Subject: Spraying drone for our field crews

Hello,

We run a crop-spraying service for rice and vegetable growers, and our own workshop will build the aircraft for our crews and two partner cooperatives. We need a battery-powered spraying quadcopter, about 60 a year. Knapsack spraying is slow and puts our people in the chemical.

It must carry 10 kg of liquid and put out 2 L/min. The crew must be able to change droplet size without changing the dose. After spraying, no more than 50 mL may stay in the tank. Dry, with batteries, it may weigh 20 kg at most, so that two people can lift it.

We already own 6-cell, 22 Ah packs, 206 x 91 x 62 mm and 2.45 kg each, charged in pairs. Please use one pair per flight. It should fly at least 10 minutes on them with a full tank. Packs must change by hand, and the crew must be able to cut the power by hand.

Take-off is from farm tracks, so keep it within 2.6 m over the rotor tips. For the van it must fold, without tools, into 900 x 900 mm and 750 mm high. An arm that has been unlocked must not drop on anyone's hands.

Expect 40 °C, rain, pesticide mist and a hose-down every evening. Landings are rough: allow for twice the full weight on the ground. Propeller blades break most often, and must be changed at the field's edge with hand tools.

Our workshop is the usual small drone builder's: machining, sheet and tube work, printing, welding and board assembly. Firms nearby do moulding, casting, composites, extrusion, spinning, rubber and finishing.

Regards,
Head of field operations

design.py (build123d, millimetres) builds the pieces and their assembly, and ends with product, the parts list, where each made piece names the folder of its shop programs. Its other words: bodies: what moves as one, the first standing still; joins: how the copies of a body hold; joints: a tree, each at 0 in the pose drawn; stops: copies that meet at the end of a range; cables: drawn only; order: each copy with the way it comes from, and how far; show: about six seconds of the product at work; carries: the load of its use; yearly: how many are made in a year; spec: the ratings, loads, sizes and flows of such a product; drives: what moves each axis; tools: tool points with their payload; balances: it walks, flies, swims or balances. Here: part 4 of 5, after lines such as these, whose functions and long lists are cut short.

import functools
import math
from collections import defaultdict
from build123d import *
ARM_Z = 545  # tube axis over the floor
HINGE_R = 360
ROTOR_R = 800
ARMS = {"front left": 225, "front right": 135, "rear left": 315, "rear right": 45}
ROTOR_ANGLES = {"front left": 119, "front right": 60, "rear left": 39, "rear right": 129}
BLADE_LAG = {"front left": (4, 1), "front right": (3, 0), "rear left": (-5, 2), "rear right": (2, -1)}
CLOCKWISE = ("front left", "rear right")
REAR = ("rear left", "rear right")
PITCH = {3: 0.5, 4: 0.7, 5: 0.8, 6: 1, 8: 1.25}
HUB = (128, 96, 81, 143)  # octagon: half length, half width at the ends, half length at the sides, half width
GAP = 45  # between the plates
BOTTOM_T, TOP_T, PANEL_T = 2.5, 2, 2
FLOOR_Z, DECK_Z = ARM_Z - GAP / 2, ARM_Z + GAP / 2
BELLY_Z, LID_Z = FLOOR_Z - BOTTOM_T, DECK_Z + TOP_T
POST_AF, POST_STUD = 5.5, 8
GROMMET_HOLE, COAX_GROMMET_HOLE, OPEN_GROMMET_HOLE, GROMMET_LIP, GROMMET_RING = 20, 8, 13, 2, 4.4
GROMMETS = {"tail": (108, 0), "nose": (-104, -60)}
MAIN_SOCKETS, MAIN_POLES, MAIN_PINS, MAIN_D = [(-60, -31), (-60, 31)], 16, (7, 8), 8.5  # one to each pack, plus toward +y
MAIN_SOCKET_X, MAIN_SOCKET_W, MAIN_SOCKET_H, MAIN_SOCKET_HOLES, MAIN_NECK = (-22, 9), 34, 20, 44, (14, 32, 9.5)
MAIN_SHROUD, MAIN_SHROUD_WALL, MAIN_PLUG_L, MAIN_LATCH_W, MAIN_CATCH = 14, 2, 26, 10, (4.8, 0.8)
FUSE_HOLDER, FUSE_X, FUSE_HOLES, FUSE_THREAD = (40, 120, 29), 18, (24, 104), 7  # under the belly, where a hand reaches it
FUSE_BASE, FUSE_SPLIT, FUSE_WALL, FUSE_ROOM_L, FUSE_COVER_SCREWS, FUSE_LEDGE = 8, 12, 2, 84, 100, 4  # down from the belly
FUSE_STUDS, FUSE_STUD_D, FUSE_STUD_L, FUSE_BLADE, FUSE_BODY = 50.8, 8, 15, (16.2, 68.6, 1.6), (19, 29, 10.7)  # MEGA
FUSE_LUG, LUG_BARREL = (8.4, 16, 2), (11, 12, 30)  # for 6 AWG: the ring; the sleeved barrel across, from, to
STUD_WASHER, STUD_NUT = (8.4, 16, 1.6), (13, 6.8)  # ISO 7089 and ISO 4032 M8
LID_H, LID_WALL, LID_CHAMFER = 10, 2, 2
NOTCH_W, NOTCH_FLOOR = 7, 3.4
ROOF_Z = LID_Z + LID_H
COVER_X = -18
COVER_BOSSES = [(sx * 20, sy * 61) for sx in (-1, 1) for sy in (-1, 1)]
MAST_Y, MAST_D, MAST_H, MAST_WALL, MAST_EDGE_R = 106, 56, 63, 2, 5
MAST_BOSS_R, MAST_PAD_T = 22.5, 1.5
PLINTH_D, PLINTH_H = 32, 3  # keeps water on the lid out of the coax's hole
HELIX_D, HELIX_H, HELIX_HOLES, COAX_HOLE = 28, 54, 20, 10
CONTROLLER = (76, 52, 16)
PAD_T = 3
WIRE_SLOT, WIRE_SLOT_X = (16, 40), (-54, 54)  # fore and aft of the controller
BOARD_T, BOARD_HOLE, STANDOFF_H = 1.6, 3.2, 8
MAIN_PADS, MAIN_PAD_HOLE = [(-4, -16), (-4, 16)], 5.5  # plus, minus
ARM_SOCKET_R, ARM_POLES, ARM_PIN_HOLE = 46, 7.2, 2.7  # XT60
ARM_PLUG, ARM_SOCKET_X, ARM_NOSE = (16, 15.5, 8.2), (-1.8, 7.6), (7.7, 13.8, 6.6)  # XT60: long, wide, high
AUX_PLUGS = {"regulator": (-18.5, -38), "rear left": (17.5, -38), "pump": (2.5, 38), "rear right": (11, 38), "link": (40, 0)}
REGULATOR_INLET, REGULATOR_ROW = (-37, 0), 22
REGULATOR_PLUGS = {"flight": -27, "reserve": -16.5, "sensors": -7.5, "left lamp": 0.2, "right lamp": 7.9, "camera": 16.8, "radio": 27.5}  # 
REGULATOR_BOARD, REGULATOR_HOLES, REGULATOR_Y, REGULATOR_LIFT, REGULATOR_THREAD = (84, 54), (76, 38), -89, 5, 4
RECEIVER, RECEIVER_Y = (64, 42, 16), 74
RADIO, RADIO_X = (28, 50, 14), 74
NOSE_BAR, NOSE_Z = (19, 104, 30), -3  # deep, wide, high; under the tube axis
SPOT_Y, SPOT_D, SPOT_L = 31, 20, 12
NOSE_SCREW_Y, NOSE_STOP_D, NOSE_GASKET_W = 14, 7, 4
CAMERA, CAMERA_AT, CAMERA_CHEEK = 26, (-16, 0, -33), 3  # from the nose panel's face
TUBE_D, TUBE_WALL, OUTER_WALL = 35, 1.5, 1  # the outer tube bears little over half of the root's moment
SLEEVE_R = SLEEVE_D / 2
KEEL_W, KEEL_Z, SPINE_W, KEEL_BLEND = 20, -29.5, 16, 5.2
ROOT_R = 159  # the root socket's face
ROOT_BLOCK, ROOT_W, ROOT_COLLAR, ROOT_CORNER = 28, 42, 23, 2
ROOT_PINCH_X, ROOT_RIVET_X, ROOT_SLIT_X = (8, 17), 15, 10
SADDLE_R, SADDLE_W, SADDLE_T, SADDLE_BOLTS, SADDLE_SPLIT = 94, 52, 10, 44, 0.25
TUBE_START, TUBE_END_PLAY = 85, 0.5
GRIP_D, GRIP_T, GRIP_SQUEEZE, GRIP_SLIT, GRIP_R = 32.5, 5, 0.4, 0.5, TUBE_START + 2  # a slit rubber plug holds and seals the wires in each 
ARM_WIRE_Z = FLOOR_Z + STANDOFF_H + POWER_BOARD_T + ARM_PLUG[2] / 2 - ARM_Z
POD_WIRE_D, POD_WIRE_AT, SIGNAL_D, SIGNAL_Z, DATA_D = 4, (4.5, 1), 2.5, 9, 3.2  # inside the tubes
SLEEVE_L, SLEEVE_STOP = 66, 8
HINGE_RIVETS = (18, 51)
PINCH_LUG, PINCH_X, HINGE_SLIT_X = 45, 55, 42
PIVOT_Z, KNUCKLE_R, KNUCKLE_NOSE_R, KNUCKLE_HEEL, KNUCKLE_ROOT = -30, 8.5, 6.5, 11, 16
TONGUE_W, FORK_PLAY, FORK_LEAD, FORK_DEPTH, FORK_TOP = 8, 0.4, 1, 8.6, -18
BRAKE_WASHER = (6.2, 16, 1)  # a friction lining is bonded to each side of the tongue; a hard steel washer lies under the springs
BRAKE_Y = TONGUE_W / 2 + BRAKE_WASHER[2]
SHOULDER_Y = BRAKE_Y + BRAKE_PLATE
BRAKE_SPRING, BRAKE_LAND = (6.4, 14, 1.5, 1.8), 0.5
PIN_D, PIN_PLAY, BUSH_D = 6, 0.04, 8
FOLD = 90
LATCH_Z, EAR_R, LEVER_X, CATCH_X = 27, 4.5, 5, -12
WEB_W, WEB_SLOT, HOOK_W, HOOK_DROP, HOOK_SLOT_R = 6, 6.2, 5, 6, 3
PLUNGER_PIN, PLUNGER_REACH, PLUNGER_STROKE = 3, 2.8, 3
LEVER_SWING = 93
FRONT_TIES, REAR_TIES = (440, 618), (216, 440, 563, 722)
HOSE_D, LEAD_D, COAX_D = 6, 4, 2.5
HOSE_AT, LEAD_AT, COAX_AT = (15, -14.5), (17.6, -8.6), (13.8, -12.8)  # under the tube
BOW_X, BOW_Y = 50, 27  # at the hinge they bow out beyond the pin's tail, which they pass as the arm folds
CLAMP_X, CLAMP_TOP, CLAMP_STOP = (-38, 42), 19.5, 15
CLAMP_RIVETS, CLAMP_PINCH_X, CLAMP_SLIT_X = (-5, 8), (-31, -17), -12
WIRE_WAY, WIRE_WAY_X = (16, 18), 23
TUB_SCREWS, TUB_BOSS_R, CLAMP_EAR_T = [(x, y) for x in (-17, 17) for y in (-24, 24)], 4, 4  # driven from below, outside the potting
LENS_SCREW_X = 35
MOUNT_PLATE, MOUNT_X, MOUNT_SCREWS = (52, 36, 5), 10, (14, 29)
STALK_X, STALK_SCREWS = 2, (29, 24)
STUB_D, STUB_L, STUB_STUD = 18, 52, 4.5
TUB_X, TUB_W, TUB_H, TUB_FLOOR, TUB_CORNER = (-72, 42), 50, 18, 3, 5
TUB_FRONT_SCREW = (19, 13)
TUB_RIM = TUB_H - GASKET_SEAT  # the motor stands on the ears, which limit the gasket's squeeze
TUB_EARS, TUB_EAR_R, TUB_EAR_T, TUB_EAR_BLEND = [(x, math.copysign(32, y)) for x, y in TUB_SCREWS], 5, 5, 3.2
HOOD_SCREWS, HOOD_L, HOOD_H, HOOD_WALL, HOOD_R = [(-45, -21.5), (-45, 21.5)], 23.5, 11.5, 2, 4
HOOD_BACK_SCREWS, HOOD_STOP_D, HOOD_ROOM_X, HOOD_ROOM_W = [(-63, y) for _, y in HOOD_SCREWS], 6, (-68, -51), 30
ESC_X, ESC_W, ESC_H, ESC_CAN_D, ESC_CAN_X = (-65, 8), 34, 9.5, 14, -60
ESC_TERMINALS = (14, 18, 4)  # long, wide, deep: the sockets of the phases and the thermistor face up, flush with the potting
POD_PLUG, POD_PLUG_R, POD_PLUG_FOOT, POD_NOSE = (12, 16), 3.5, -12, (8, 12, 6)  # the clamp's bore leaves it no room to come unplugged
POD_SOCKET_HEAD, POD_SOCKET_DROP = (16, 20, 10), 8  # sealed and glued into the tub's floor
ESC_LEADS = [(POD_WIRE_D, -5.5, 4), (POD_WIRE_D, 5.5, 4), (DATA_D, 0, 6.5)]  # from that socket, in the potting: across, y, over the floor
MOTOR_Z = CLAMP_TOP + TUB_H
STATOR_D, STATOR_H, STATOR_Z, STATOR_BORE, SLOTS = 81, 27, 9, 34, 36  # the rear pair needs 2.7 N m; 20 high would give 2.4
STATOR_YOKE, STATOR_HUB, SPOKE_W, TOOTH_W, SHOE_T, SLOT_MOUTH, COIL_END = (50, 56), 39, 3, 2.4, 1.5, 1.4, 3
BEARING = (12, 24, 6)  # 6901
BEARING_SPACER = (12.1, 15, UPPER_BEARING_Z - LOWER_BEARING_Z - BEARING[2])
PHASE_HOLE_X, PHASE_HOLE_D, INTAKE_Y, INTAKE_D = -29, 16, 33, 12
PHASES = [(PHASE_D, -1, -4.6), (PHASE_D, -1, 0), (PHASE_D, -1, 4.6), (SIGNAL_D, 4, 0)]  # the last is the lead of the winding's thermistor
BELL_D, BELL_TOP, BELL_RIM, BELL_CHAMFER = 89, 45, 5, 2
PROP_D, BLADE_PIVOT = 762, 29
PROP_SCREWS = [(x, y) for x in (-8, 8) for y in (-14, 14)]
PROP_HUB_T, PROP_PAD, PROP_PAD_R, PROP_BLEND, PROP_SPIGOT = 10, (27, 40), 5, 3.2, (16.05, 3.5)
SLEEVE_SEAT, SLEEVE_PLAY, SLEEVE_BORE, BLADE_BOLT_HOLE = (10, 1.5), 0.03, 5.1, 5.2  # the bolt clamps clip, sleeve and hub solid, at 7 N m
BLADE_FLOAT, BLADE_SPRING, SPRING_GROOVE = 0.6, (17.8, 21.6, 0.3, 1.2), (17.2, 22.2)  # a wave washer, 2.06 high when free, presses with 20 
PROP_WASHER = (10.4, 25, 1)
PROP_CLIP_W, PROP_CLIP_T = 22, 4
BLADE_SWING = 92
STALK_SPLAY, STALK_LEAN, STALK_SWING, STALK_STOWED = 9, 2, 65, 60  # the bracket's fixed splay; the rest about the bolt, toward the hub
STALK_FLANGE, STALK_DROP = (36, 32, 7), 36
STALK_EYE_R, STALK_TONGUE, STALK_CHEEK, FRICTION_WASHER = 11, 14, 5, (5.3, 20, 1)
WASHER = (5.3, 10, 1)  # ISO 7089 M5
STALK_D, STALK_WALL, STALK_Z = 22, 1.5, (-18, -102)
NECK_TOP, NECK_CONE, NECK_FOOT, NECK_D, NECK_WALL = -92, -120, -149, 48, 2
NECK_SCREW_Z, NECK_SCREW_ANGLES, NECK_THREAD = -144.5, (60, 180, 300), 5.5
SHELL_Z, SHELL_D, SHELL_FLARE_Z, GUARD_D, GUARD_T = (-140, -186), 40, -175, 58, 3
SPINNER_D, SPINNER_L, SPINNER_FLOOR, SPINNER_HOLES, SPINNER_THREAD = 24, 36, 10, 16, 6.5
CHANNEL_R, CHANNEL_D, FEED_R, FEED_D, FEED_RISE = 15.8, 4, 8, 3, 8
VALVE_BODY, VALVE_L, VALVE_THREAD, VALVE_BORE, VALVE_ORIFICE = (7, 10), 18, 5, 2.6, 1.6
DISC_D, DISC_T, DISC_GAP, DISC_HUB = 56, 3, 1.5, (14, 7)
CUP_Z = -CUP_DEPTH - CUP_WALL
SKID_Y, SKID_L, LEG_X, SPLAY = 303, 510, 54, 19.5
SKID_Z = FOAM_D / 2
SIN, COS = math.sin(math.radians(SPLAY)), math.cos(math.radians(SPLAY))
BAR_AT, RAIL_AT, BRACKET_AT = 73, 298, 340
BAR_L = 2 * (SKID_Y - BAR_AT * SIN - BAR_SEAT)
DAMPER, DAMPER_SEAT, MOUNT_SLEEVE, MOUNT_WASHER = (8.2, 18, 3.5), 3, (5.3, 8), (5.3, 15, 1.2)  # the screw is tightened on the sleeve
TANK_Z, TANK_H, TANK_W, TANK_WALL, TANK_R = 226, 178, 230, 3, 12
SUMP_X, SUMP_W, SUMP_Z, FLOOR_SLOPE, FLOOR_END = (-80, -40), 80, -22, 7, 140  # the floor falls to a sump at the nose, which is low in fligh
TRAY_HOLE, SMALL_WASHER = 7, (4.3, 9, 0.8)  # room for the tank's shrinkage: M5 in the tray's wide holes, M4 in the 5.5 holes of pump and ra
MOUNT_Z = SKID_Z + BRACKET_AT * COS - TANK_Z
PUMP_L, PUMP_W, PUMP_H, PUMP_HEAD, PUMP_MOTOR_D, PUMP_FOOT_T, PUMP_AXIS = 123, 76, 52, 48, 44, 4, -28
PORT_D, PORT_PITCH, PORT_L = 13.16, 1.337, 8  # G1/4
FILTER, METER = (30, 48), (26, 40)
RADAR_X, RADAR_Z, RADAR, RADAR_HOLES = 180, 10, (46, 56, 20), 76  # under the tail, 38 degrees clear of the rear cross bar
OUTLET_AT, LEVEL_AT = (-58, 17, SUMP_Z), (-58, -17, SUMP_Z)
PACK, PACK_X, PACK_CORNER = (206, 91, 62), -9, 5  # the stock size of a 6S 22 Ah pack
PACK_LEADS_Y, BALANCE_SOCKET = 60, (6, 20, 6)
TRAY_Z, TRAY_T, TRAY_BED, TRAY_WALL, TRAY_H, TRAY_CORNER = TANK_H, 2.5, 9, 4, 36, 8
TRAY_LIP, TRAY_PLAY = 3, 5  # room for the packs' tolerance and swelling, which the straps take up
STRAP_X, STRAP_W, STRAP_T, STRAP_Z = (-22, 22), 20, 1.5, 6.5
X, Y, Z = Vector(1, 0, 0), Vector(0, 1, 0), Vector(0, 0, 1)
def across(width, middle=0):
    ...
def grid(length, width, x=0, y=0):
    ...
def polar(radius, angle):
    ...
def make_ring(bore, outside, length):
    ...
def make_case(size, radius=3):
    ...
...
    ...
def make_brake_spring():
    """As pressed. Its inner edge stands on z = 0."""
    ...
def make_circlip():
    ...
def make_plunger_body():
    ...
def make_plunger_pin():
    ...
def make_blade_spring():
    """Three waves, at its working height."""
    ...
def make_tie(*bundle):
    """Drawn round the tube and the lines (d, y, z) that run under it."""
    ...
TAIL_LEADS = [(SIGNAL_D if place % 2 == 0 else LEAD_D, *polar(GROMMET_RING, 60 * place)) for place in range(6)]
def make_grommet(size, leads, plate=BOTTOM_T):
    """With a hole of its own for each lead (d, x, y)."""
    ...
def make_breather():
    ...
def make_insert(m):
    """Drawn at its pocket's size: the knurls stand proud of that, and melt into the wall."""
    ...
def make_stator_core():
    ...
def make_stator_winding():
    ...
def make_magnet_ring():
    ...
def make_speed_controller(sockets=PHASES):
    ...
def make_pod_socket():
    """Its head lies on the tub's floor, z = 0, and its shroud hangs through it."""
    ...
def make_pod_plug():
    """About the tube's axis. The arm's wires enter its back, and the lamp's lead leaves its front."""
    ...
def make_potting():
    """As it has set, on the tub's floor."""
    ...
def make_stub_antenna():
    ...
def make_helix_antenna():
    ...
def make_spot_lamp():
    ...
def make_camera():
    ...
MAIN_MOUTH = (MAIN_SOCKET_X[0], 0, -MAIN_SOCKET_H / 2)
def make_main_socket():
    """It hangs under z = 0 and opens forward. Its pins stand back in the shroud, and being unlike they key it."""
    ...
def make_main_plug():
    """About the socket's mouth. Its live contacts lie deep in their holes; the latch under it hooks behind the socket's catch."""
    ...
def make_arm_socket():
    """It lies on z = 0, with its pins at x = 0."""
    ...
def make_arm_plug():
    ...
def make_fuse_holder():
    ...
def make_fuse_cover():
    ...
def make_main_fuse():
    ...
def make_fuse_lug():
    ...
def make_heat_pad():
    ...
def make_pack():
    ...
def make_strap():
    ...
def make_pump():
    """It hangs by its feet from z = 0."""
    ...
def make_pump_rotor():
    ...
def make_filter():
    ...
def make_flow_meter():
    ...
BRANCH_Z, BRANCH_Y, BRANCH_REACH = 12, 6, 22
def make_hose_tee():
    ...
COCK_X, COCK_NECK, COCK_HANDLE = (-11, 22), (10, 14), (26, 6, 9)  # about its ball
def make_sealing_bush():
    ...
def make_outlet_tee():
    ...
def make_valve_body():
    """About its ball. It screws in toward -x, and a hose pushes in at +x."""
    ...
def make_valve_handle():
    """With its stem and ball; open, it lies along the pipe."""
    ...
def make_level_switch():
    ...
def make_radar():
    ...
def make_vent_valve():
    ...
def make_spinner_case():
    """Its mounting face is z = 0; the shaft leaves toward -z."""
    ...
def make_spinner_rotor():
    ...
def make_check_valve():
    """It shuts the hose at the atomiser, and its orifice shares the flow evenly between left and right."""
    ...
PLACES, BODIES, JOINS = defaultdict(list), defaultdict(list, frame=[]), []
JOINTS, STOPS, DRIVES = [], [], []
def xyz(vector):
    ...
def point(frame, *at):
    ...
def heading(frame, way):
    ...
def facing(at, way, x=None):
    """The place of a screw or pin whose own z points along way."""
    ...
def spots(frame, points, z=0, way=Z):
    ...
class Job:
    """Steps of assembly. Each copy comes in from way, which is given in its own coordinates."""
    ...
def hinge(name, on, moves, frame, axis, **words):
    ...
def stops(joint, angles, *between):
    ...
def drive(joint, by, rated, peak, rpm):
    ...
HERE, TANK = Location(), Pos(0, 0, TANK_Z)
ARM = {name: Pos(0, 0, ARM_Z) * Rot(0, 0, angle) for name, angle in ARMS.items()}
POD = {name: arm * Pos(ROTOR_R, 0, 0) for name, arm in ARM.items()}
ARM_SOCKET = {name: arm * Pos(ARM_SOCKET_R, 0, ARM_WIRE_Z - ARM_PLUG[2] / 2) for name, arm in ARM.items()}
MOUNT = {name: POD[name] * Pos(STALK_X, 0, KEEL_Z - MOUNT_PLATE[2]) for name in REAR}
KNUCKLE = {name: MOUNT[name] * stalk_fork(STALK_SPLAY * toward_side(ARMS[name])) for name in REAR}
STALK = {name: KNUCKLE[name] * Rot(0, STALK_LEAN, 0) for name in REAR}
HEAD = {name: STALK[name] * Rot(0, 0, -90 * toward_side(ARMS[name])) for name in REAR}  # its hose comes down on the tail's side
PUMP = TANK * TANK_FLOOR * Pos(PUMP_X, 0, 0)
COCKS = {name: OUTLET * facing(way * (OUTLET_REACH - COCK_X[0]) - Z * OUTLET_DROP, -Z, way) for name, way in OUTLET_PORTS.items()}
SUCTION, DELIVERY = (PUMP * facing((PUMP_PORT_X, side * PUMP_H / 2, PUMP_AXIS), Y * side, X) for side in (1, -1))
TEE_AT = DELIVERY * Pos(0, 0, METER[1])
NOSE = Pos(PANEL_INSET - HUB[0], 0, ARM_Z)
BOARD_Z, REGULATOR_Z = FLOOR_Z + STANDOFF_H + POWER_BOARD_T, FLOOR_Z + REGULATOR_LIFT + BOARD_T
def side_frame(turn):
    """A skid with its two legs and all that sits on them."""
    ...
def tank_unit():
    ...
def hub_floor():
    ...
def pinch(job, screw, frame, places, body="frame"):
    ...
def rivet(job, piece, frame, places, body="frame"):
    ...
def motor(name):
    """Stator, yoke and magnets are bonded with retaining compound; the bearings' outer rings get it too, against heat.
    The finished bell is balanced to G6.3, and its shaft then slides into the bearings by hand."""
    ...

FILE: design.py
def drive_unit(name):
    """The controller in its tub comes off whole: four screws from below, and one plug."""
    job, body, pod = Job(), f"{name} arm", POD[name]
    floor, rim = (pod * Pos(0, 0, CLAMP_TOP + z) for z in (TUB_FLOOR, TUB_RIM))
    tub = job.put("Controller tub", pod * Pos(0, 0, CLAMP_TOP), body=body)
    job.put("Button screw M3x6", pod * facing((TUB_X[1], TUB_FRONT_SCREW[0], CLAMP_TOP + TUB_FRONT_SCREW[1]), X), body=body)
    socket = job.put("Pod socket", floor, body=body, join=(tub, "glue"))
    job.put("Speed controller", floor, body=body, join=(tub, "glue"))
    job.put("Potting", floor, body=body, join=(tub, "glue"), in_place="poured")
    job.put("Tub gasket", rim, body=body)
    job.put("Tub hood", pod * Pos(0, 0, MOTOR_Z), body=body)
    job.put("Button screw M3x10", spots(pod, HOOD_SCREWS, MOTOR_Z + HOOD_WALL), body=body)
    job.put("Tapping screw 2.9x25", spots(pod, HOOD_BACK_SCREWS, CLAMP_TOP, -Z), body=body)
    job.bring(f"{name} motor", motor(name), Z, 40)
    job.put("Button screw M3x10", spots(pod, TUB_EARS, MOTOR_Z - TUB_EAR_T, -Z), body=body)
    job.put("Pod plug", pod, -Z, 15, body, (socket, "press"))
    return job


def outer_arm(name):
    job, body, joint, pod = Job(), f"{name} arm", ARM[name] * Pos(HINGE_R, 0, 0), POD[name]
    half = job.put("Outer hinge", joint, body=body)
    job.put("Hinge bush", joint * facing((0, -TONGUE_W / 2, PIVOT_Z), Y), Z, 25, body, (half, "press"))
    for side in (-1, 1):
        job.put("Brake lining", joint * facing((0, side * TONGUE_W / 2, PIVOT_Z), Y * side), Z, 15, body, (half, "glue"))
    tube = job.put("Outer tube", joint * Pos(SLEEVE_STOP, 0, 0), X, SLEEVE_L, body, (half, "clamp"))
    pinch(job, "Cap screw M4x20", joint, [PINCH_X], body)
    rivet(job, "Short rivet", joint, HINGE_RIVETS, body)
    job.put("Pod clamp", pod, X, SLEEVE_L, body, (tube, "clamp"))
    pinch(job, "Cap screw M4x20", pod, CLAMP_PINCH_X, body)
    rivet(job, "Short rivet", pod, CLAMP_RIVETS, body)
    job.bring(f"{name} drive", drive_unit(name), Z, 40)
    job.put("Button screw M3x10", spots(pod, TUB_SCREWS, CLAMP_TOP - CLAMP_EAR_T, -Z), Z, 12, body)
    lamp, at = Job(), pod * facing((CLAMP_X[1], 0, 0), X, Y)
    lens = lamp.put("Lens", at, body=body)
    lamp.put("Lamp board", at * Pos(0, 0, -BOARD_T), -Z, 15, body, (lens, "glue"))
    job.bring(f"{name} lamp", lamp, heading(pod, X), 20)
    job.put("Button screw M3x8", [pod * facing((LENS_SCREW_X, side * SLEEVE_R, 0), Y * side) for side in (-1, 1)], body=body)
    under = KEEL_Z - MOUNT_PLATE[2]
    job.put("Mount plate", pod * Pos(0, 0, under), -Z, body=body)
    job.put("Countersunk screw M3x10", spots(pod, [(x, 0) for x in MOUNT_SCREWS], under, -Z), body=body)
    if name == "front left":
        job.put("Stub antenna", pod * Pos(STALK_X, 0, under), -Z, body=body)
    return job, half, tube


def under_tube(name, r, at):
    """A place beside the tube, on the side that faces the nose or the tail."""
    return r, -toward_side(ARMS[name]) * at[0], at[1]


def fit_arm(job, name, socket):
    arm, body = ARM[name], f"{name} arm"
    root, joint = arm * Pos(ROOT_R, 0, 0), arm * Pos(HINGE_R, 0, 0)
    tube = job.put("Inner tube", arm * Pos(TUBE_START, 0, 0), X, ROOT_R - TUBE_START + 40, join=(socket, "clamp"))
    job.put("Wire grip", arm * facing((GRIP_R, 0, 0), X, Y), join=(tube, "press"), path=[heading(arm, -X * 2 * GRIP_T), [0, 0, GAP]])
    job.put("Root clamp", arm * facing((SADDLE_R, 0, 0), X, -Y), -Y, 40, join=(tube, "clamp"))
    pinch(job, "Cap screw M3x16", root, ROOT_PINCH_X)
    rivet(job, "Rivet", root, [ROOT_RIVET_X])
    inner = job.put("Inner hinge", joint, X, SLEEVE_L, join=(tube, "clamp"))
    pinch(job, "Cap screw M4x20", joint, [-PINCH_X])
    rivet(job, "Rivet", joint, [-x for x in HINGE_RIVETS])
    outer_job, outer, outer_tube = outer_arm(name)
    job.bring(body, outer_job, heading(arm, X), 30)
    job.put("Brake plate", joint * facing((0, BRAKE_Y, PIVOT_Z), Y, X), Y, 30)  # from below
    job.put("Hinge pin", joint * facing((0, SHOULDER_Y, PIVOT_Z), Y, X), Z, 40)
    cheek, springs = joint * facing((0, -KEEL_W / 2, PIVOT_Z), -Y, X), BRAKE_WASHER[2] + 2 * BRAKE_SPRING[3]
    job.put("Thrust washer", cheek, Z, 15)
    job.put("Brake spring", cheek * Pos(0, 0, BRAKE_WASHER[2]), Z, 15)
    job.put("Brake spring", cheek * facing((0, 0, springs), -Z), -Z, 15)
    job.put("Brake nut", cheek * Pos(0, 0, springs), Z, 15)
    pivot = joint * Pos(LEVER_X, 0, LATCH_Z)
    lever = job.put("Latch lever", pivot, body=f"{name} lever")
    job.put("Latch pin", pivot * facing((0, -SPINE_W / 2, 0), Y), Z, 25, body, (outer, "press"))
    catch = job.put("Catch pin", joint * facing((CATCH_X, -WEB_SLOT / 2, LATCH_Z), Y, -Z), Z, 30)
    job.put("Lock nut M4", joint * facing((CATCH_X, -SPINE_W / 2, LATCH_Z), -Y, X), Z, 10)
    nose = joint * facing((PLUNGER_X, -SPINE_W / 2, LATCH_Z), -Y, X)
    plunger = job.put("Plunger body", nose, -Z, 25)
    bolt = job.along_with("Plunger pin", nose, f"{name} plunger")
    tie = "Hose tie" if name in REAR else "Lead tie" if name == "front left" else "Plain tie"
    for r in REAR_TIES if name in REAR else FRONT_TIES:
        turn = Rot(0, 0, 180 if toward_side(ARMS[name]) > 0 else 0)
        job.put(tie, arm * Pos(r, 0, 0) * turn, body=body if r > HINGE_R else "frame", join=(outer_tube if r > HINGE_R else tube, "tie"), in_place="tied")
    hinge(f"{name} fold", "frame", body, joint * Pos(0, 0, PIVOT_Z), Y, range=[0, FOLD], holds_by=[lever, catch], after=ready_to_fold(name))
    stops(f"{name} fold", (0, FOLD), outer, inner)
    hinge(f"{name} latch", body, f"{name} lever", pivot, Y, range=[0, LEVER_SWING], holds_by=[bolt, lever], after={f"{name} detent": PLUNGER_STROKE})
    stops(f"{name} latch", [0], lever, inner)
    stops(f"{name} latch", [LEVER_SWING], lever, outer)
    JOINTS.append({"name": f"{name} detent", "type": "slide", "on": "frame", "moves": f"{name} plunger", "at": point(nose, 0, 0, 0), "axis": heading(nose, -Z), "range": [0, PLUNGER_STROKE]})
    stops(f"{name} detent", (0, PLUNGER_STROKE), bolt, plunger)  # pulled and given a quarter turn, it stays back; its spring and that rest are inside it


def square_to_arm(name):
    """How far the rotor turns on until its blades stand across the arm."""
    return (ARMS[name] + 90 - ROTOR_ANGLES[name]) * (-1 if name in CLOCKWISE else 1) % 180


def ready_to_fold(name):
    stowed = {f"{name} stalk": STALK_STOWED} if name in REAR else {}
    return {f"{name} latch": LEVER_SWING, f"{name} rotor": square_to_arm(name), **stowed}


def fit_propeller(job, name):
    """Blades are paired to 0.1 g, and each propeller is balanced on a mandrel with trim tape under the lighter blade."""
    rotor = f"{name} rotor"
    top = POD[name] * Pos(0, 0, MOTOR_Z + BELL_TOP) * Rot(0, 0, ROTOR_ANGLES[name] - ARMS[name])
    hub = job.put("Propeller hub", top, body=rotor)
    job.put("Cap screw M3x16", spots(top, PROP_SCREWS, PROP_HUB_T), body=rotor)
    pivots = [top * Rot(0, 0, turn) * Pos(BLADE_PIVOT, 0, PROP_HUB_T) for turn in (0, 180)]
    for k, pivot in enumerate(pivots, 1):
        lag = BLADE_LAG[name][k - 1]
        body, at, ends = f"{name} blade {k}", pivot * Pos(0, 0, (BLADE_FLOAT + BLADE_STACK) / 2) * Rot(0, 0, lag), [-BLADE_SWING - lag, BLADE_SWING - lag]
        job.put("Blade sleeve", pivot * Pos(0, 0, -SLEEVE_SEAT[1]), body=rotor)
        job.put("Blade spring", pivot * Pos(0, 0, -SPRING_DEPTH), body=rotor)
        job.put("Blade washer", pivot * Pos(0, 0, BLADE_FLOAT), body=rotor)
        blade = job.put("CW blade" if name in CLOCKWISE else "CCW blade", at, body=body)
        washer = job.put("Blade washer", pivot * Pos(0, 0, BLADE_STACK - PROP_WASHER[2]), body=rotor)
        hinge(body, rotor, body, at, Z, range=ends, holds_by=[washer, blade])
        stops(body, ends, blade, hub)
    job.put("Propeller clip", top * Pos(0, 0, PROP_HUB_T + BLADE_STACK), body=rotor)
    heads = [pivot * Pos(0, 0, BLADE_STACK + PROP_CLIP_T) for pivot in pivots]
    job.put("Washer M5", heads, body=rotor)
    job.put("Blade bolt", [head * Pos(0, 0, WASHER[2]) for head in heads], body=rotor)


def fit_stalk(job, name):
    arm, body, spin, at = f"{name} arm", f"{name} stalk", f"{name} disc", HEAD[name]
    front = toward_side(ARMS[name])
    bracket = job.put("Stalk bracket", MOUNT[name] * Rot(0, 0, 90 - 90 * front), -Z, body=arm)
    job.put("Button screw M3x12", spots(MOUNT[name], grid(*STALK_SCREWS), -STALK_FLANGE[2], -Z), body=arm)
    unit, face = Job(), at * Pos(0, 0, SHELL_Z[1] + SPINNER_FLOOR)
    unit.put("Atomiser shell", at, body=body)
    case = unit.put("Atomiser motor", face, Z, 70, body)
    rotor = unit.along_with("Atomiser rotor", face, spin)
    unit.put("Countersunk screw M3x16", spots(at, [(0, y) for y in across(SPINNER_HOLES)], SHELL_Z[1], -Z), body=body)
    disc = at * Pos(0, 0, SHELL_Z[1] - DISC_GAP)
    unit.put("Spray disc", disc, -Z, 20, spin)
    unit.put("Set screw M3x5", [disc * facing((side * DISC_HUB[0] / 2, 0, CUP_Z - DISC_HUB[1] / 2), X * side) for side in (-1, 1)], body=spin)
    unit.put("Check valve", at * Pos(CHANNEL_R, 0, SHELL_Z[0]), body=body)
    neck = unit.put("Atomiser neck", at, Z, 40, body)
    unit.put("Button screw M3x6", [at * Rot(0, 0, a) * facing((NECK_D / 2, 0, NECK_SCREW_Z), X) for a in NECK_SCREW_ANGLES], body=body)
    tube = unit.put("Stalk tube", at * facing((0, 0, STALK_Z[1]), X, Z), X, 20, body, (neck, "glue"))
    knuckle = unit.put("Stalk knuckle", STALK[name], body=body, join=(tube, "glue"))
    job.bring(body, unit, heading(at, -Z), 30)
    washers = job.put("Friction washer", [KNUCKLE[name] * facing((0, side * STALK_TONGUE / 2, 0), Y * side, X) for side in (-1, 1)], X, body=arm)
    outside = STALK_FORK / 2 + STALK_CHEEK
    head, nut = (KNUCKLE[name] * facing((0, side * outside, 0), Y * side) for side in (front, -front))
    job.put("Washer M5", [head, nut], Z, 12, arm)
    job.put("Button screw M5x35", head * Pos(0, 0, WASHER[2]), Z, 40, arm)
    job.put("Lock nut M5", nut * Pos(0, 0, WASHER[2]), Z, 12, arm)
    ends = [way * STALK_SWING - STALK_LEAN for way in (-1, 1)]
    hinge(body, arm, body, KNUCKLE[name], Y, range=ends, holds_by=[washers[0], knuckle])
    stops(body, ends, knuckle, bracket)
    hinge(spin, body, spin, face, Z)
    drive(spin, [case, rotor], 0.03, 0.06, 20000)  # full speed to 1.1 L/min a disc; a heavier dose is sprayed slower and coarser


def nose_unit():
    job = Job()
    panel = job.put("Nose panel", Pos(0, 0, ARM_Z) * NOSE_WALL_AT)
    job.put("Panel grommet", [NOSE * facing((0, y, NOSE_Z), -X) for y in (-SPOT_Y, 0, SPOT_Y)], join=(panel, "snap"))
    job.put("Nose gasket", NOSE * facing((0, 0, NOSE_Z), -X, Y))
    housing = job.put("Nose housing", NOSE, -X)
    job.put("Coax grommet", NOSE * facing((-NOSE_BAR[0] / 2, 0, NOSE_Z - NOSE_BAR[2] / 2), -Z), join=(housing, "snap"))
    job.put("Tapping screw 2.9x9.5", [NOSE * facing((PANEL_T, y, NOSE_Z), X) for y in (-NOSE_SCREW_Y, NOSE_SCREW_Y)])
    job.put("Spot lamp", [NOSE * facing((SPOT_L - 1 - NOSE_BAR[0], y, NOSE_Z), -X) for y in (-SPOT_Y, SPOT_Y)], join=(housing, "glue"))
    camera = NOSE * Pos(CAMERA_AT)
    job.put("Camera", camera, -Z)
    job.put("Button screw M3x6", [camera * facing((0, side * (CAMERA / 2 + CAMERA_CHEEK), 0), Y * side) for side in (-1, 1)])
    return job


def lid_unit():
    job, under, cover = Job(), ROOF_Z - LID_WALL, Pos(COVER_X, 0, 0)
    job.put("Lid", Pos(0, 0, LID_Z))
    job.put("Cover gasket", cover * Pos(0, 0, ROOF_Z))
    job.put("Cover", cover * Pos(0, 0, ROOF_Z), Z, 40)
    job.put("Tapping screw 2.9x9.5", spots(cover, COVER_BOSSES, under, -Z))
    for mast in (Pos(x, y, 0) for x, y in MASTS):
        job.put("Helix antenna", mast * Pos(0, 0, ROOF_Z + PLINTH_H))
        job.put("Button screw M3x10", spots(mast, [(x, 0) for x in across(HELIX_HOLES)], under - MAST_PAD_T, -Z))
        job.put("Antenna housing", mast * Pos(0, 0, ROOF_Z), Z, MAST_H + 5)
        job.put("Tapping screw 2.9x13", spots(mast, MAST_BOSSES, under - MAST_PAD_T, -Z))
    return job


def whole_aircraft():
    job = Job()
    (left, left_collars, left_screws), (right, right_collars, right_screws) = side_frame(0), side_frame(180)
    job.bring("left gear", left, Z, 50)
    bars = job.put("Cross bar", [Pos(x, -BAR_L / 2, SKID_Z + BAR_AT * COS) * Rot(0, 0, 90) for x in (-LEG_X, LEG_X)], X)
    JOINS.extend([bar, collar, "clamp"] for bar, collar in zip(bars * 2, left_collars + right_collars[::-1]))
    job.bring("right gear", right, Y, 40)
    job.put("Tapping screw 2.9x16", left_screws + right_screws, Z, 20)
    job.bring("tank", tank_unit(), X, 420)
    mounts = [TANK * facing((x, side * TANK_W / 2, MOUNT_Z), Y * side, -Z) for x, side in TANK_MOUNTS]
    job.put("Tank damper", mounts, -X)
    job.put("Mount sleeve", mounts, Z, 15)
    for at in mounts:
        job.put("Mount washer", at * Pos(0, 0, MOUNT_L), path=[heading(at, Z * 5), [0, 0, 30]])
    job.put("Locking screw M5x20", [at * Pos(0, 0, MOUNT_L + MOUNT_WASHER[2]) for at in mounts], Z, 24)
    floor, sockets = hub_floor()
    job.bring("hub floor", floor, Z, 60)
    job.put("Button screw M3x8", spots(HERE, [p for p in FOOT_HOLES if p not in SIDE_POSTS], FLOOR_Z))
    job.put("Spacer post", spots(HERE, SIDE_POSTS, FLOOR_Z))
    for name in ARMS:
        fit_arm(job, name, sockets[name])
    for k, at in enumerate(ARM_SOCKET.values(), 1):
        job.put("Arm plug", at, join=(f"Arm socket-{k}", "press"), path=[heading(at, X * (ARM_NOSE[0] + 0.5)), [0, 0, GAP]])
    for piece, walls in (("Side panel", SIDE_WALLS), ("Tail panel", [TAIL_WALL]), ("Corner panel", CORNER_WALLS)):
        panels = job.put(piece, [Pos(0, 0, ARM_Z) * at for at in walls], Y, GAP + 10)  # all edges are bedded in silicone sealant
    for panel, at in zip(panels, CORNER_WALLS):
        job.put("Breather", Pos(0, 0, ARM_Z) * at * Pos(0, 0, PANEL_T), Z, 10, join=(panel, "snap"))
    job.bring("nose", nose_unit(), Z, 90)
    plate = job.put("Top plate", Pos(0, 0, DECK_Z))
    job.put("Open grommet", spots(HERE, MASTS, LID_Z), join=(plate, "snap"))
    job.put("Button screw M3x8", spots(HERE, ROOT_SCREWS, LID_Z))
    job.put("Cap screw M3x35", spots(HERE, SADDLE_SCREWS, LID_Z), Z, 40)
    pad = job.put("Controller pad", Pos(COVER_X, 0, LID_Z), join=(plate, "glue"))
    job.put("Flight controller", Pos(COVER_X, 0, LID_Z + PAD_T), join=(pad, "glue"))
    job.put("Lid gasket", Pos(0, 0, LID_Z))
    job.bring("lid", lid_unit(), Z, 40)
    job.put("Button screw M3x12", spots(HERE, POSTS, LID_Z + NOTCH_FLOOR))
    for name in REAR:
        fit_stalk(job, name)
    for name in ARMS:
        fit_propeller(job, name)
    packs = [job.put("Battery pack", TANK * Pos(PACK_X, y, TRAY_Z + TRAY_BED), path=[[0, 0, TRAY_LIP + 0.5], [-260, 0, 0]]) for y in across(PACK[1])]
    straps = job.put("Battery strap", [TANK * Pos(PACK_X + x, 0, TRAY_Z) for x in STRAP_X], in_place="threaded")
    JOINS.extend([strap, pack, "tie"] for strap in straps for pack in packs)  # drawn tight through a buckle
    for k, at in enumerate(MAIN_SOCKETS, 1):
        way_out = [[-MAIN_SHROUD - 4, 0, 0], [0, 0, -8], [0, at[1] / 2, 0], [-80, 0, 0]]
        job.put("Main plug", Pos(*at, BELLY_Z) * Pos(MAIN_MOUTH), join=(f"Main socket-{k}", "snap"), path=way_out)
    return job.steps


ORDER = whole_aircraft()


def copies(piece, part):
    return [place * part for place in PLACES[piece]]


# ---------------------------------------------------------------- cables and hoses
CABLES = []
LAMP_WIRE_D, SUCTION_D = 2, 8
SLACK_R, SLACK_STEP, SLACK_TURNS, BRAID_D = 13, 25, 3, 15
RED, DARK, GREY = "red rubber", "black rubber", "dark grey rubber"
LOW_WAY, MIDDLE_WAY, HIGH_WAY = DECK_Z - 19, DECK_Z - 11, DECK_Z - 5  # levels at which leads cross the hub
FAR_SIDE = TANK_W / 2 + 6
STALK_BEND_X, STALK_BOW = CLAMP_X[0] - 16, 30  # hose and lead pass the knuckle on its axis


def on(frame, *corners, body="frame"):
    return [(body, Vector(point(frame, *corner))) for corner in corners]


def cable(d, finish, corners):
    """Straight from corner to corner, with bends of a little over three diameters."""
    ways = [(b - a).normalized() for (_, a), (_, b) in zip(corners, corners[1:])]
    through = [(*corners[0], ways[0])]
    for (body, at), come, go in zip(corners[1:], ways, ways[1:]):
        half = math.radians(come.get_angle(go)) / 2
        reach = max(3.2 * d * math.tan(half), 1)
        crown = (body, at + (go - come) * reach / (2 + 2 * math.cos(half)), (come + go).normalized())
        through += [(body, at - come * reach, come), *[crown] * (half > 0.4), (body, at + go * reach, go)]
    through.append((*corners[-1], ways[-1]))
    CABLES.append({"d": d, "finish": finish, "through": [[body, xyz(at), xyz(way)] for body, at, way in through]})


def from_controller(end, row, y, down_to):
    """Out of the flight controller's front (-1) or rear (1) face, and down through the top plate."""
    x, z = COVER_X + end * WIRE_SLOT_X[1] + end * (7 * row - 3.5), LID_Z + PAD_T + 4.5 + 7 * row
    return on(HERE, (COVER_X + end * CONTROLLER[0] / 2, y, z), (x, y, z), (x, y, down_to))


def drop(x, y, top, bottom):
    return on(HERE, (x, y, top), (x, y, bottom))


def through_tail(place, top, bottom):
    _, u, v = TAIL_LEADS[place]
    return drop(GROMMETS["tail"][0] + u, GROMMETS["tail"][1] + v, top, bottom)


def along_arm(name, at, wide, ties):
    """Under the ties, and in a bow beside the hinge."""
    inner, outer = ([under_tube(name, r, at) for r in ties if (r > HINGE_R) == far] for far in (False, True))
    start = [under_tube(name, ROOT_R + ROOT_COLLAR + 12, wide)]
    bow = [under_tube(name, HINGE_R + way * BOW_X, (BOW_Y, wide[1])) for way in (-1, 1)]
    return on(ARM[name], *start, *inner, bow[0]) + on(ARM[name], bow[1], *outer, body=f"{name} arm")


def wire_battery():
    """Each pack has a plug of its own. The sockets' inner poles feed the board, and the fuse under the belly links their outer ones."""
    front, low, high = PACK_X - PACK[0] / 2, TANK_Z + TRAY_Z + TRAY_BED + PACK[2] / 2, BELLY_Z + MAIN_MOUTH[2]
    loop, arch, link = front - 3.3 * MAIN_D, BOARD_Z + 3.25 * MAIN_D, BELLY_Z - FUSE_SPLIT
    for (x, middle), pad in zip(MAIN_SOCKETS, MAIN_PADS):
        side = math.copysign(1, middle)
        for pole, colour in zip(across(MAIN_POLES), (DARK, RED)):
            y, plug = side * PACK_LEADS_Y + pole, middle + pole
            cable(MAIN_D, colour, on(HERE, (front, y, low), (loop, y, low), (loop, plug, high), (x + MAIN_MOUTH[0] - MAIN_PLUG_L, plug, high)))
            if pole * side < 0:
                cable(MAIN_D, colour, drop(x, plug, FLOOR_Z + MAIN_NECK[2], arch) + drop(*pad, arch, BOARD_Z))
            else:
                back, lug, stud = x + MAIN_SOCKET_X[1], FUSE_X - LUG_BARREL[2], side * FUSE_STUDS / 2
                cable(MAIN_D, colour, on(HERE, (back, plug, link), (back + 11, plug, link), (lug - 11, stud, link), (lug, stud, link)))

def wire_hub():
    radio, receiver = (FLOOR_Z + PAD_T + case[2] for case in (RADIO, RECEIVER))
    regulator = {name: (x, REGULATOR_Y + REGULATOR_ROW) for name, x in REGULATOR_PLUGS.items()}
    cable(LEAD_D, RED, drop(*AUX_PLUGS["regulator"], BOARD_Z, MIDDLE_WAY) + drop(REGULATOR_INLET[0], REGULATOR_Y + REGULATOR_INLET[1], MIDDLE_WAY, REGULATOR_Z))
    for k, (name, row, y) in enumerate((("flight", 0, -10), ("reserve", 0, -5), ("sensors", 1, -10))):
        way = MIDDLE_WAY - 3 * k
        cable(SIGNAL_D, RED, from_controller(1, row, y, way) + on(HERE, (26, -50 - 2 * k, way)) + drop(*regulator[name], way, REGULATOR_Z))
    cable(SIGNAL_D, GREY, drop(*regulator["radio"], REGULATOR_Z, HIGH_WAY - 3) + on(HERE, (38, -44, HIGH_WAY - 3)) + drop(RADIO_X, -21, HIGH_WAY - 3, radio))
    cable(SIGNAL_D, GREY, from_controller(1, 0, 0, MIDDLE_WAY) + drop(*AUX_PLUGS["link"], LOW_WAY - 6, BOARD_Z))
    cable(DATA_D, GREY, from_controller(1, 0, 10, MIDDLE_WAY) + drop(24, RECEIVER_Y - 14, MIDDLE_WAY, receiver))
    cable(SIGNAL_D, GREY, from_controller(1, 1, -15, MIDDLE_WAY) + drop(RADIO_X + 8, -17, MIDDLE_WAY, radio))
    for (x, y), socket in zip(MASTS, (10, -4)):  # each coax lies in a loop, so that the lid lifts 100 mm while it is plugged in through the hand hole
        way, edge = HIGH_WAY - 3.5, math.copysign(HUB[3] - 14, y)
        cable(COAX_D, DARK, drop(x, y, ROOF_Z + PLINTH_H - 6, way) + on(HERE, (x, edge, way), (36, edge, way), (socket, math.copysign(MAST_Y - 20, y), way)) + drop(socket, RECEIVER_Y - 14, way, receiver))
    rise = on(NOSE, *[(-NOSE_BAR[0] / 2, 0, z) for z in (CAMERA_AT[2] + CAMERA / 2, NOSE_Z)], (34, 0, NOSE_Z))
    to_regulator = lambda name, y: on(HERE, (-66, y, HIGH_WAY - 3), (-20, y - 16, HIGH_WAY - 3)) + drop(*regulator[name], HIGH_WAY - 3, REGULATOR_Z)
    cable(SIGNAL_D, GREY, rise + to_regulator("camera", -35))
    for name, side in (("left lamp", -1), ("right lamp", 1)):
        cable(SIGNAL_D, GREY, on(NOSE, (SPOT_L - 1 - NOSE_BAR[0], side * SPOT_Y, NOSE_Z), (24, side * SPOT_Y, NOSE_Z)) + to_regulator(name, 3 * side - 35))


def wire_pod(name):
    arm, pod, body = ARM[name], POD[name], f"{name} arm"
    start = HINGE_R + SLEEVE_L - 6

    def through(y, z, angle):
        """The wires lie in a loose twist in the outer tube, which gives the 55 mm that folding draws out, and lets the plug be lifted out of the clamp."""
        twist = [(start + SLACK_STEP * (k + 1), *polar(SLACK_R, angle + 45 + 90 * k)) for k in range(4 * SLACK_TURNS)]
        outer = on(arm, (start, y, z), *twist, (ROTOR_R + CLAMP_X[0], y, z), body=body)
        return on(arm, (HINGE_R - SLEEVE_L, y, z)) + outer + on(pod, (WIRE_WAY_X - POD_PLUG[0] / 2, y, z), body=body)

    braid_z = POD_WIRE_AT[1] + 2.5  # a braided sleeve keeps them out of the closing joint
    cable(BRAID_D, "black fabric", on(arm, (HINGE_R - SLEEVE_L, 0, braid_z)) + on(arm, (start, 0, braid_z), body=body))
    for side, colour in ((1, RED), (-1, DARK)):
        cable(POD_WIRE_D, colour, on(arm, *[(r, side * ARM_POLES / 2, ARM_WIRE_Z) for r in (ARM_SOCKET_R + ARM_SOCKET_X[1] + ARM_PLUG[0], ROOT_R - ROOT_BLOCK)]) + through(side * POD_WIRE_AT[0], POD_WIRE_AT[1], 90 - 120 * side))
    end, side = (round(math.copysign(1, v)) for v in polar(1, ARMS[name]))
    cable(SIGNAL_D, GREY, from_controller(end, 0, side * 15, ARM_Z + SIGNAL_Z) + on(arm, (TUBE_START - 19, 0, SIGNAL_Z)) + through(0, SIGNAL_Z, 90))
    floor = pod * Pos(0, 0, CLAMP_TOP + TUB_FLOOR)
    for (d, y, z), colour in zip(ESC_LEADS, (DARK, RED, GREY)):
        cable(d, colour, on(floor, (WIRE_WAY_X - POD_SOCKET_HEAD[0] / 2, y, z), (ESC_X[1], y, z), body=body))
    for d, x, y in PHASES:  # the bung holds their bullet pins, which find their sockets as the motor is set down
        cable(d, DARK, on(pod, *[(PHASE_HOLE_X + x, y, z) for z in (CLAMP_TOP + TUB_RIM - ESC_TERMINALS[2], MOTOR_Z + STATOR_Z - COIL_END)], body=body))
    cable(LAMP_WIRE_D, GREY, on(pod, (WIRE_WAY_X + POD_PLUG[0] / 2, 0, 0), (CLAMP_X[1] - BOARD_T, 0, 0), body=body))


def wire_antenna(name):
    (x, y), wide, low = GROMMETS["nose"], (17, -15.8), BELLY_Z - 12
    inside = drop(RADIO_X - 8, -21, FLOOR_Z + PAD_T + RADIO[2], HIGH_WAY + 1) + on(HERE, (30, -50, HIGH_WAY + 1), (-30, -50, HIGH_WAY + 1), (-80, -34, HIGH_WAY + 1)) + drop(x, y, HIGH_WAY + 1, low)
    outside = on(ARM[name], under_tube(name, ROOT_R - 6, (wide[0], low - ARM_Z))) + along_arm(name, COAX_AT, wide, FRONT_TIES)
    end = [under_tube(name, ROTOR_R - 70, COAX_AT), (ROTOR_R - 40, 0, KEEL_Z - 16), (ROTOR_R + STALK_X - STUB_D / 2, 0, KEEL_Z - 16)]
    cable(COAX_D, DARK, inside + outside + on(ARM[name], *end, body=f"{name} arm"))


def wire_spray():
    level = BELLY_Z - 18
    down = lambda x, z: on(HERE, (x, FAR_SIDE, TANK_Z + TRAY_Z + TRAY_H + 6), (x, FAR_SIDE, TANK_Z + z))
    cable(LEAD_D, DARK, drop(*AUX_PLUGS["pump"], BOARD_Z, MIDDLE_WAY) + through_tail(3, MIDDLE_WAY, level - 14) + down(95, 45) + on(PUMP, (-20, 80, PUMP_AXIS), (-20, PUMP_MOTOR_D / 2, PUMP_AXIS)))
    sensors = (
        (5, 4, down(110, 30) + on(TANK, (RADAR_X, 60, RADAR_Z - 14), (RADAR_X, RADAR[1] / 2, RADAR_Z - 14))),
        (10, 2, down(105, -14) + on(DELIVERY, (40, 8, -60), (40, 0, METER[1] / 2), (METER[0] / 2, 0, METER[1] / 2))),
        (15, 0, down(100, 20) + on(TANK, (LEVEL_AT[0] + 30, 70, SUMP_Z - 26), (LEVEL_AT[0] + 28, 10, SUMP_Z - 32), (*LEVEL_AT[:2], SUMP_Z - 32), (*LEVEL_AT[:2], SUMP_Z - 10))),
    )
    for y, place, way in sensors:
        cable(SIGNAL_D, GREY, from_controller(1, 1, y, MIDDLE_WAY) + through_tail(place, MIDDLE_WAY, level - 10) + way)
    cable(SUCTION_D, DARK, on(COCKS["shut-off"], (COCK_X[1], 0, 0), (COCK_X[1] + 34, 0, 0)) + on(SUCTION, (0, 0, FILTER[1] + 30), (0, 0, FILTER[1])))
    for k, name in enumerate(REAR):
        arm, body, x = f"{name} arm", f"{name} stalk", 136 - 8 * k
        lead_wide, hose_wide, branch = (21.4, -10.5), (18, -17.4), BRANCH_Y * (2 * k - 1)
        start = drop(*AUX_PLUGS[name], BOARD_Z, MIDDLE_WAY) + through_tail(5 - 4 * k, MIDDLE_WAY, level) + on(ARM[name], under_tube(name, ROOT_R - 10, (26, level - ARM_Z)))
        to_neck = lambda at, u, v: on(POD[name], under_tube(name, STALK_BEND_X, at), body=arm) + on(HEAD[name], (STALK_BOW, v, 0), (u, v, NECK_TOP + 12), body=body)
        _, u, v = NECK_PORTS[1]
        tail = to_neck(LEAD_AT, u, v) + on(HEAD[name], (u, v, NECK_CONE + 4), (0.6 * u, 0.6 * v, SHELL_Z[0] + 6), (0.6 * u, 0.6 * v, SHELL_Z[0]), body=body)
        cable(LEAD_D, DARK, start + along_arm(name, LEAD_AT, lead_wide, REAR_TIES) + tail)
        rise = on(TEE_AT * Pos(0, branch, BRANCH_Z), (BRANCH_REACH, 0, 0), (BRANCH_REACH + 32 - 8 * k, 0, 0)) + down(x, branch - 28)[::-1]
        over = on(HERE, (x - 10, FAR_SIDE - 8, level - 6)) if k else on(HERE, (x - 10, 60, level - 10), (x - 10, -60, level - 10))
        tail = to_neck(HOSE_AT, CHANNEL_R, 0) + on(HEAD[name], (CHANNEL_R, 0, SHELL_Z[0] + VALVE_L), body=body)
        cable(HOSE_D, DARK, rise + over + along_arm(name, HOSE_AT, hose_wide, REAR_TIES) + tail)


def wire_aircraft():
    wire_battery()
    wire_hub()
    for name in ARMS:
        wire_pod(name)
    wire_antenna("front left")
    wire_spray()


wire_aircraft()


if __name__ == "__main__":
    assembly = Compound(children=[
        *copies("Bottom plate", make_bottom_plate()),  # Bottom plate
        *copies("Top plate", make_top_plate()),  # Top plate
        *copies("Side panel", make_side_panel()),  # Side panel
        *copies("Tail panel", make_tail_panel()),  # Tail panel
        *copies("Nose panel", make_nose_panel()),  # Nose panel
        *copies("Corner panel", make_corner_panel()),  # Corner panel
        *copies("Lid", make_lid()),  # Lid
        *copies("Cover", make_cover()),  # Cover
        *copies("Cover gasket", make_cover_gasket()),  # Cover gasket
        *copies("Controller pad", make_controller_pad()),  # Controller pad
        *copies("Antenna housing", make_antenna_housing()),  # Antenna housing
        *copies("Nose housing", make_nose_housing()),  # Nose housing
        *copies("Nose gasket", make_nose_gasket()),  # Nose gasket
        *copies("Power board", make_power_board()),  # Power board
        *copies("Regulator board", make_regulator_board()),  # Regulator board
        *copies("Lamp board", make_lamp_board()),  # Lamp board
        *copies("Root socket", make_root_socket()),  # Root socket
        *copies("Root saddle", make_root_saddle()),  # Root saddle
        *copies("Root clamp", make_root_clamp()),  # Root clamp
        *copies("Inner tube", make_inner_tube()),  # Inner tube
        *copies("Outer tube", make_outer_tube()),  # Outer tube
        *copies("Wire grip", make_wire_grip()),  # Wire grip
        *copies("Inner hinge", make_inner_hinge()),  # Inner hinge
        *copies("Outer hinge", make_outer_hinge()),  # Outer hinge
        *copies("Latch lever", make_lever()),  # Latch lever
        *copies("Hinge pin", make_hinge_pin()),  # Hinge pin
        *copies("Pod clamp", make_pod_clamp()),  # Pod clamp
        *copies("Controller tub", make_controller_tub()),  # Controller tub
        *copies("Mount plate", make_mount_plate()),  # Mount plate
        *copies("Motor base", make_motor_base()),  # Motor base
        *copies("Bell cap", make_bell_cap()),  # Bell cap
        *copies("Tub hood", make_tub_hood()),  # Tub hood
        *copies("Tub gasket", make_tub_gasket()),  # Tub gasket
        *copies("Lens", make_lens()),  # Lens
        *copies("Rotor yoke", make_yoke()),  # Rotor yoke
        *copies("Rotor shaft", make_rotor_shaft()),  # Rotor shaft
        *copies("Propeller hub", make_propeller_hub()),  # Propeller hub
        *copies("Propeller clip", make_propeller_clip()),  # Propeller clip
        *copies("Blade sleeve", make_blade_sleeve()),  # Blade sleeve
        *copies("CW blade", make_cw_blade()),  # CW blade
        *copies("CCW blade", make_ccw_blade()),  # CCW blade
        *copies("Stalk bracket", make_stalk_bracket()),  # Stalk bracket
        *copies("Stalk knuckle", make_stalk_knuckle()),  # Stalk knuckle
        *copies("Atomiser neck", make_atomiser_neck()),  # Atomiser neck
        *copies("Stalk tube", make_stalk_tube()),  # Stalk tube
        *copies("Atomiser shell", make_atomiser_shell()),  # Atomiser shell
        *copies("Spray disc", make_spray_disc()),  # Spray disc
        *copies("Leg", make_leg()),  # Leg
        *copies("Skid", make_skid()),  # Skid
        *copies("Cross bar", make_cross_bar()),  # Cross bar
        *copies("Leg socket", make_leg_socket()),  # Leg socket
        *copies("Skid sleeve", make_skid_sleeve()),  # Skid sleeve
        *copies("Skid tee", make_skid_tee()),  # Skid tee
        *copies("Bar collar", make_bar_collar()),  # Bar collar
        *copies("Leg rail", make_leg_rail()),  # Leg rail
        *copies("Right-hand tank bracket", make_right_hand_bracket()),  # Right-hand tank bracket
        *copies("Left-hand tank bracket", make_left_hand_bracket()),  # Left-hand tank bracket
        *copies("Tank", make_tank()),  # Tank
        *copies("Filler neck", make_filler_neck()),  # Filler neck
        *copies("Cap seal", make_cap_seal()),  # Cap seal
        *copies("Filler cap", make_filler_cap()),  # Filler cap
        *copies("Strainer", make_strainer()),  # Strainer
        *copies("Battery tray", make_battery_tray()),  # Battery tray
        *copies("Lid gasket", make_lid_gasket()),  # Lid gasket
        *copies("Receiver pad", make_receiver_pad()),  # Receiver pad
        *copies("Radio pad", make_radio_pad()),  # Radio pad
        *copies("Catch pin", make_catch_pin()),  # Catch pin
        *copies("Phase bung", make_phase_bung()),  # Phase bung
        *copies("Brake plate", make_brake_plate()),  # Brake plate
        *copies("Radar bracket", make_radar_bracket()),  # Radar bracket
        *copies("Stator core", make_stator_core()),  # Stator core
        *copies("Stator winding", make_stator_winding()),  # Stator winding
        *copies("Magnet ring", make_magnet_ring()),  # Magnet ring
        *copies("Bearing inner ring", make_bearing_ring(BEARING[0], 15.8)),  # Bearing inner ring
        *copies("Bearing outer ring", make_bearing_ring(15.9, BEARING[1])),  # Bearing outer ring
        *copies("Circlip", make_circlip()),  # Circlip
        *copies("Bearing spacer", make_ring(*BEARING_SPACER)),  # Bearing spacer
        *copies("Speed controller", make_speed_controller()),  # Speed controller
        *copies("Potting", make_potting()),  # Potting
        *copies("Pod socket", make_pod_socket()),  # Pod socket
        *copies("Pod plug", make_pod_plug()),  # Pod plug
        *copies("Flight controller", make_case(CONTROLLER)),  # Flight controller
        *copies("RTK receiver", make_case(RECEIVER)),  # RTK receiver
        *copies("Radio", make_case(RADIO)),  # Radio
        *copies("Helix antenna", make_helix_antenna()),  # Helix antenna
        *copies("Stub antenna", make_stub_antenna()),  # Stub antenna
        *copies("Camera", make_camera()),  # Camera
        *copies("Spot lamp", make_spot_lamp()),  # Spot lamp
        *copies("Height radar", make_radar()),  # Height radar
        *copies("Battery pack", make_pack()),  # Battery pack
        *copies("Main fuse", make_main_fuse()),  # Main fuse
        *copies("Fuse holder", make_fuse_holder()),  # Fuse holder
        *copies("Fuse cover", make_fuse_cover()),  # Fuse cover
        *copies("Fuse lug", make_fuse_lug()),  # Fuse lug
        *copies("Battery strap", make_strap()),  # Battery strap
        *copies("Main socket", make_main_socket()),  # Main socket
        *copies("Main plug", make_main_plug()),  # Main plug
        *copies("Arm socket", make_arm_socket()),  # Arm socket
        *copies("Arm plug", make_arm_plug()),  # Arm plug
        *copies("Pump", make_pump()),  # Pump
        *copies("Pump rotor", make_pump_rotor()),  # Pump rotor
        *copies("Line filter", make_filter()),  # Line filter
        *copies("Flow meter", make_flow_meter()),  # Flow meter
        *copies("Check valve", make_check_valve()),  # Check valve
        *copies("Sealing bush", make_sealing_bush()),  # Sealing bush
        *copies("Hose tee", make_hose_tee()),  # Hose tee
        *copies("Outlet tee", make_outlet_tee()),  # Outlet tee
        *copies("Valve body", make_valve_body()),  # Valve body
        *copies("Valve handle", make_valve_handle()),  # Valve handle
        *copies("Level switch", make_level_switch()),  # Level switch
        *copies("Vent valve", make_vent_valve()),  # Vent valve
        *copies("Tank insert", make_insert(5)),  # Tank insert
        *copies("Small tank insert", make_insert(4)),  # Small tank insert
        *copies("Tank damper", make_ring(*DAMPER)),  # Tank damper
        *copies("Mount sleeve", make_ring(*MOUNT_SLEEVE, MOUNT_L)),  # Mount sleeve
        *copies("Mount washer", make_ring(*MOUNT_WASHER)),  # Mount washer
        *copies("Atomiser motor", make_spinner_case()),  # Atomiser motor
        *copies("Atomiser rotor", make_spinner_rotor()),  # Atomiser rotor
        *copies("Friction washer", make_ring(*FRICTION_WASHER)),  # Friction washer
        *copies("Blade washer", make_ring(*PROP_WASHER)),  # Blade washer
        *copies("Blade spring", make_blade_spring()),  # Blade spring
        *copies("Blade bolt", make_cap_screw(5, 25)),  # Blade bolt
        *copies("Hinge bush", make_ring(PIN_D, BUSH_D, TONGUE_W)),  # Hinge bush
        *copies("Brake lining", make_ring(*BRAKE_WASHER)),  # Brake lining
        *copies("Thrust washer", make_ring(*BRAKE_WASHER)),  # Thrust washer
        *copies("Brake spring", make_brake_spring()),  # Brake spring
        *copies("Brake nut", make_lock_nut(PIN_D)),  # Brake nut
        *copies("Plunger body", make_plunger_body()),  # Plunger body
        *copies("Plunger pin", make_plunger_pin()),  # Plunger pin
        *copies("Latch pin", make_dowel()),  # Latch pin
        *copies("Rivet", make_rivet(TUBE_WALL)),  # Rivet
        *copies("Short rivet", make_rivet(OUTER_WALL)),  # Short rivet
        *copies("Hose tie", make_tie((HOSE_D, *HOSE_AT), (LEAD_D, *LEAD_AT))),  # Hose tie
        *copies("Lead tie", make_tie((COAX_D, *COAX_AT))),  # Lead tie
        *copies("Plain tie", make_tie()),  # Plain tie
        *copies("Grommet", make_grommet(GROMMET_HOLE, TAIL_LEADS)),  # Grommet
        *copies("Coax grommet", make_grommet(COAX_GROMMET_HOLE, [(COAX_D, 0, 0)])),  # Coax grommet
        *copies("Panel grommet", make_grommet(COAX_GROMMET_HOLE, [(SIGNAL_D, 0, 0)], PANEL_T)),  # Panel grommet
        *copies("Open grommet", make_grommet(OPEN_GROMMET_HOLE, [(COAX_HOLE, 0, 0)], TOP_T)),  # Open grommet
        *copies("Breather", make_breather()),  # Breather
        *copies("Spacer post", make_standoff(GAP, POST_STUD)),  # Spacer post
        *copies("Board standoff", make_standoff(STANDOFF_H)),  # Board standoff
        *copies("Short standoff", make_standoff(REGULATOR_LIFT, POST_STUD, REGULATOR_THREAD)),  # Short standoff
        *copies("Heat pad", make_heat_pad()),  # Heat pad
        *copies("Button screw M3x5", make_button_screw(3, 5)),  # Button screw M3x5
        *copies("Button screw M3x6", make_button_screw(3, 6)),  # Button screw M3x6
        *copies("Button screw M3x8", make_button_screw(3, 8)),  # Button screw M3x8
        *copies("Button screw M3x10", make_button_screw(3, 10)),  # Button screw M3x10
        *copies("Button screw M3x12", make_button_screw(3, 12)),  # Button screw M3x12
        *copies("Button screw M4x12", make_button_screw(4, 12)),  # Button screw M4x12
        *copies("Button screw M5x12", make_button_screw(5, 12)),  # Button screw M5x12
        *copies("Button screw M5x35", make_button_screw(5, 35)),  # Button screw M5x35
        *copies("Cap screw M3x16", make_cap_screw(3, 16)),  # Cap screw M3x16
        *copies("Cap screw M3x35", make_cap_screw(3, 35)),  # Cap screw M3x35
        *copies("Cap screw M4x20", make_cap_screw(4, 20)),  # Cap screw M4x20
        *copies("Cap screw M4x30", make_cap_screw(4, 30)),  # Cap screw M4x30
        *copies("Countersunk screw M3x10", make_countersunk_screw(10)),  # Countersunk screw M3x10
        *copies("Countersunk screw M3x16", make_countersunk_screw(16)),  # Countersunk screw M3x16
        *copies("Tapping screw 2.9x9.5", make_tapping_screw(9.5)),  # Tapping screw 2.9x9.5
        *copies("Tapping screw 2.9x13", make_tapping_screw(13)),  # Tapping screw 2.9x13
        *copies("Tapping screw 2.9x16", make_tapping_screw(16)),  # Tapping screw 2.9x16
        *copies("Tapping screw 2.9x25", make_tapping_screw(25)),  # Tapping screw 2.9x25
        *copies("Locking screw M5x20", make_button_screw(5, 20)),  # Locking screw M5x20
        *copies("Washer M4", make_ring(*SMALL_WASHER)),  # Washer M4
        *copies("Washer M5", make_ring(*WASHER)),  # Washer M5
        *copies("Washer M8", make_ring(*STUD_WASHER)),  # Washer M8
        *copies("Set screw M3x5", make_set_screw(3, 5)),  # Set screw M3x5
        *copies("Lock nut M3", make_lock_nut(3)),  # Lock nut M3
        *copies("Lock nut M4", make_lock_nut(4)),  # Lock nut M4
        *copies("Lock nut M5", make_lock_nut(5)),  # Lock nut M5
        *copies("Nut M8", make_stud_nut()),  # Nut M8
    ])


def made(folder, material, finish, **words):
    return {"folder": folder, "material": material, "finish": finish, **words}


def bought(name, grams, material, finish, *threads, **words):
    return {"bought": name, "grams": grams, "material": material, "finish": finish, **({"threads": list(threads)} if threads else {}), **words}


def standard(name):
    return {"bought": name, "finish": "stainless steel"}


def thread(male, d, start, way, length, pitch=None):
    return {"male": male, "d": d, "pitch": pitch or PITCH[d], "from": xyz(start), "to": xyz(Vector(start) + way * length)}


LAMINATE = "phenolic laminate"  # the panels carry no load
PLATING = "aluminium 6061-T6"
TUBING = "aluminium 6061-T6"
BLADE_NYLON = "PA6-GF30"
HARD_ALLOY = "aluminium 7075-T6"
ALLOY, ANODISED, BLACK, CARBON = "aluminium 6061-T6", "#17181b anodised aluminium", "#161618 plastic", "#202124 plastic"
MOTOR = "frameless brushless outrunner motor 8127, 100 rpm/V, 50 V 2600 W, 3.2 N m continuous at 40 °C, with a thermistor in its winding"
SPINNER = "sealed brushless motor 2436 with potted controller and shaft seal, IP67, 50 V 60 W, 20000 rpm"
PUMP_UNIT = "brushless diaphragm pump with motor and controller, 50 V 60 W, 5 L/min, 3.5 bar"
COCK = "mini ball valve, PP with FKM seats, G1/4 to 8 mm push-in, quarter turn, 10 bar"
PLUNGER = "index plunger M6 with a 3 mm pin, a pull knob and a rest position, stainless steel, 3 to 12 N"
CONNECTOR = "anti-spark battery connector with a latch, 2 poles, 250 A"
POD_CONNECTOR = "sealed connector, IP67, 2 power poles of 30 A, 60 A peak, and 4 signal poles"
PORT = thread(True, PORT_D, (0, 0, 0), -Z, PORT_L, PORT_PITCH)
FUSE_THREADS = [
    *[thread(False, 3, (x, y, 0), Z, FUSE_THREAD) for x, y in grid(*FUSE_HOLES)],
    *[thread(False, 3, (0, y, FUSE_SPLIT), -Z, FUSE_THREAD) for y in across(FUSE_COVER_SCREWS)],
    *[thread(True, FUSE_STUD_D, (0, y, FUSE_BASE), Z, FUSE_STUD_L) for y in across(FUSE_STUDS)],
]

product = {
    "name": "BMT-14 crop-spraying quadcopter",
    "yearly": 60,
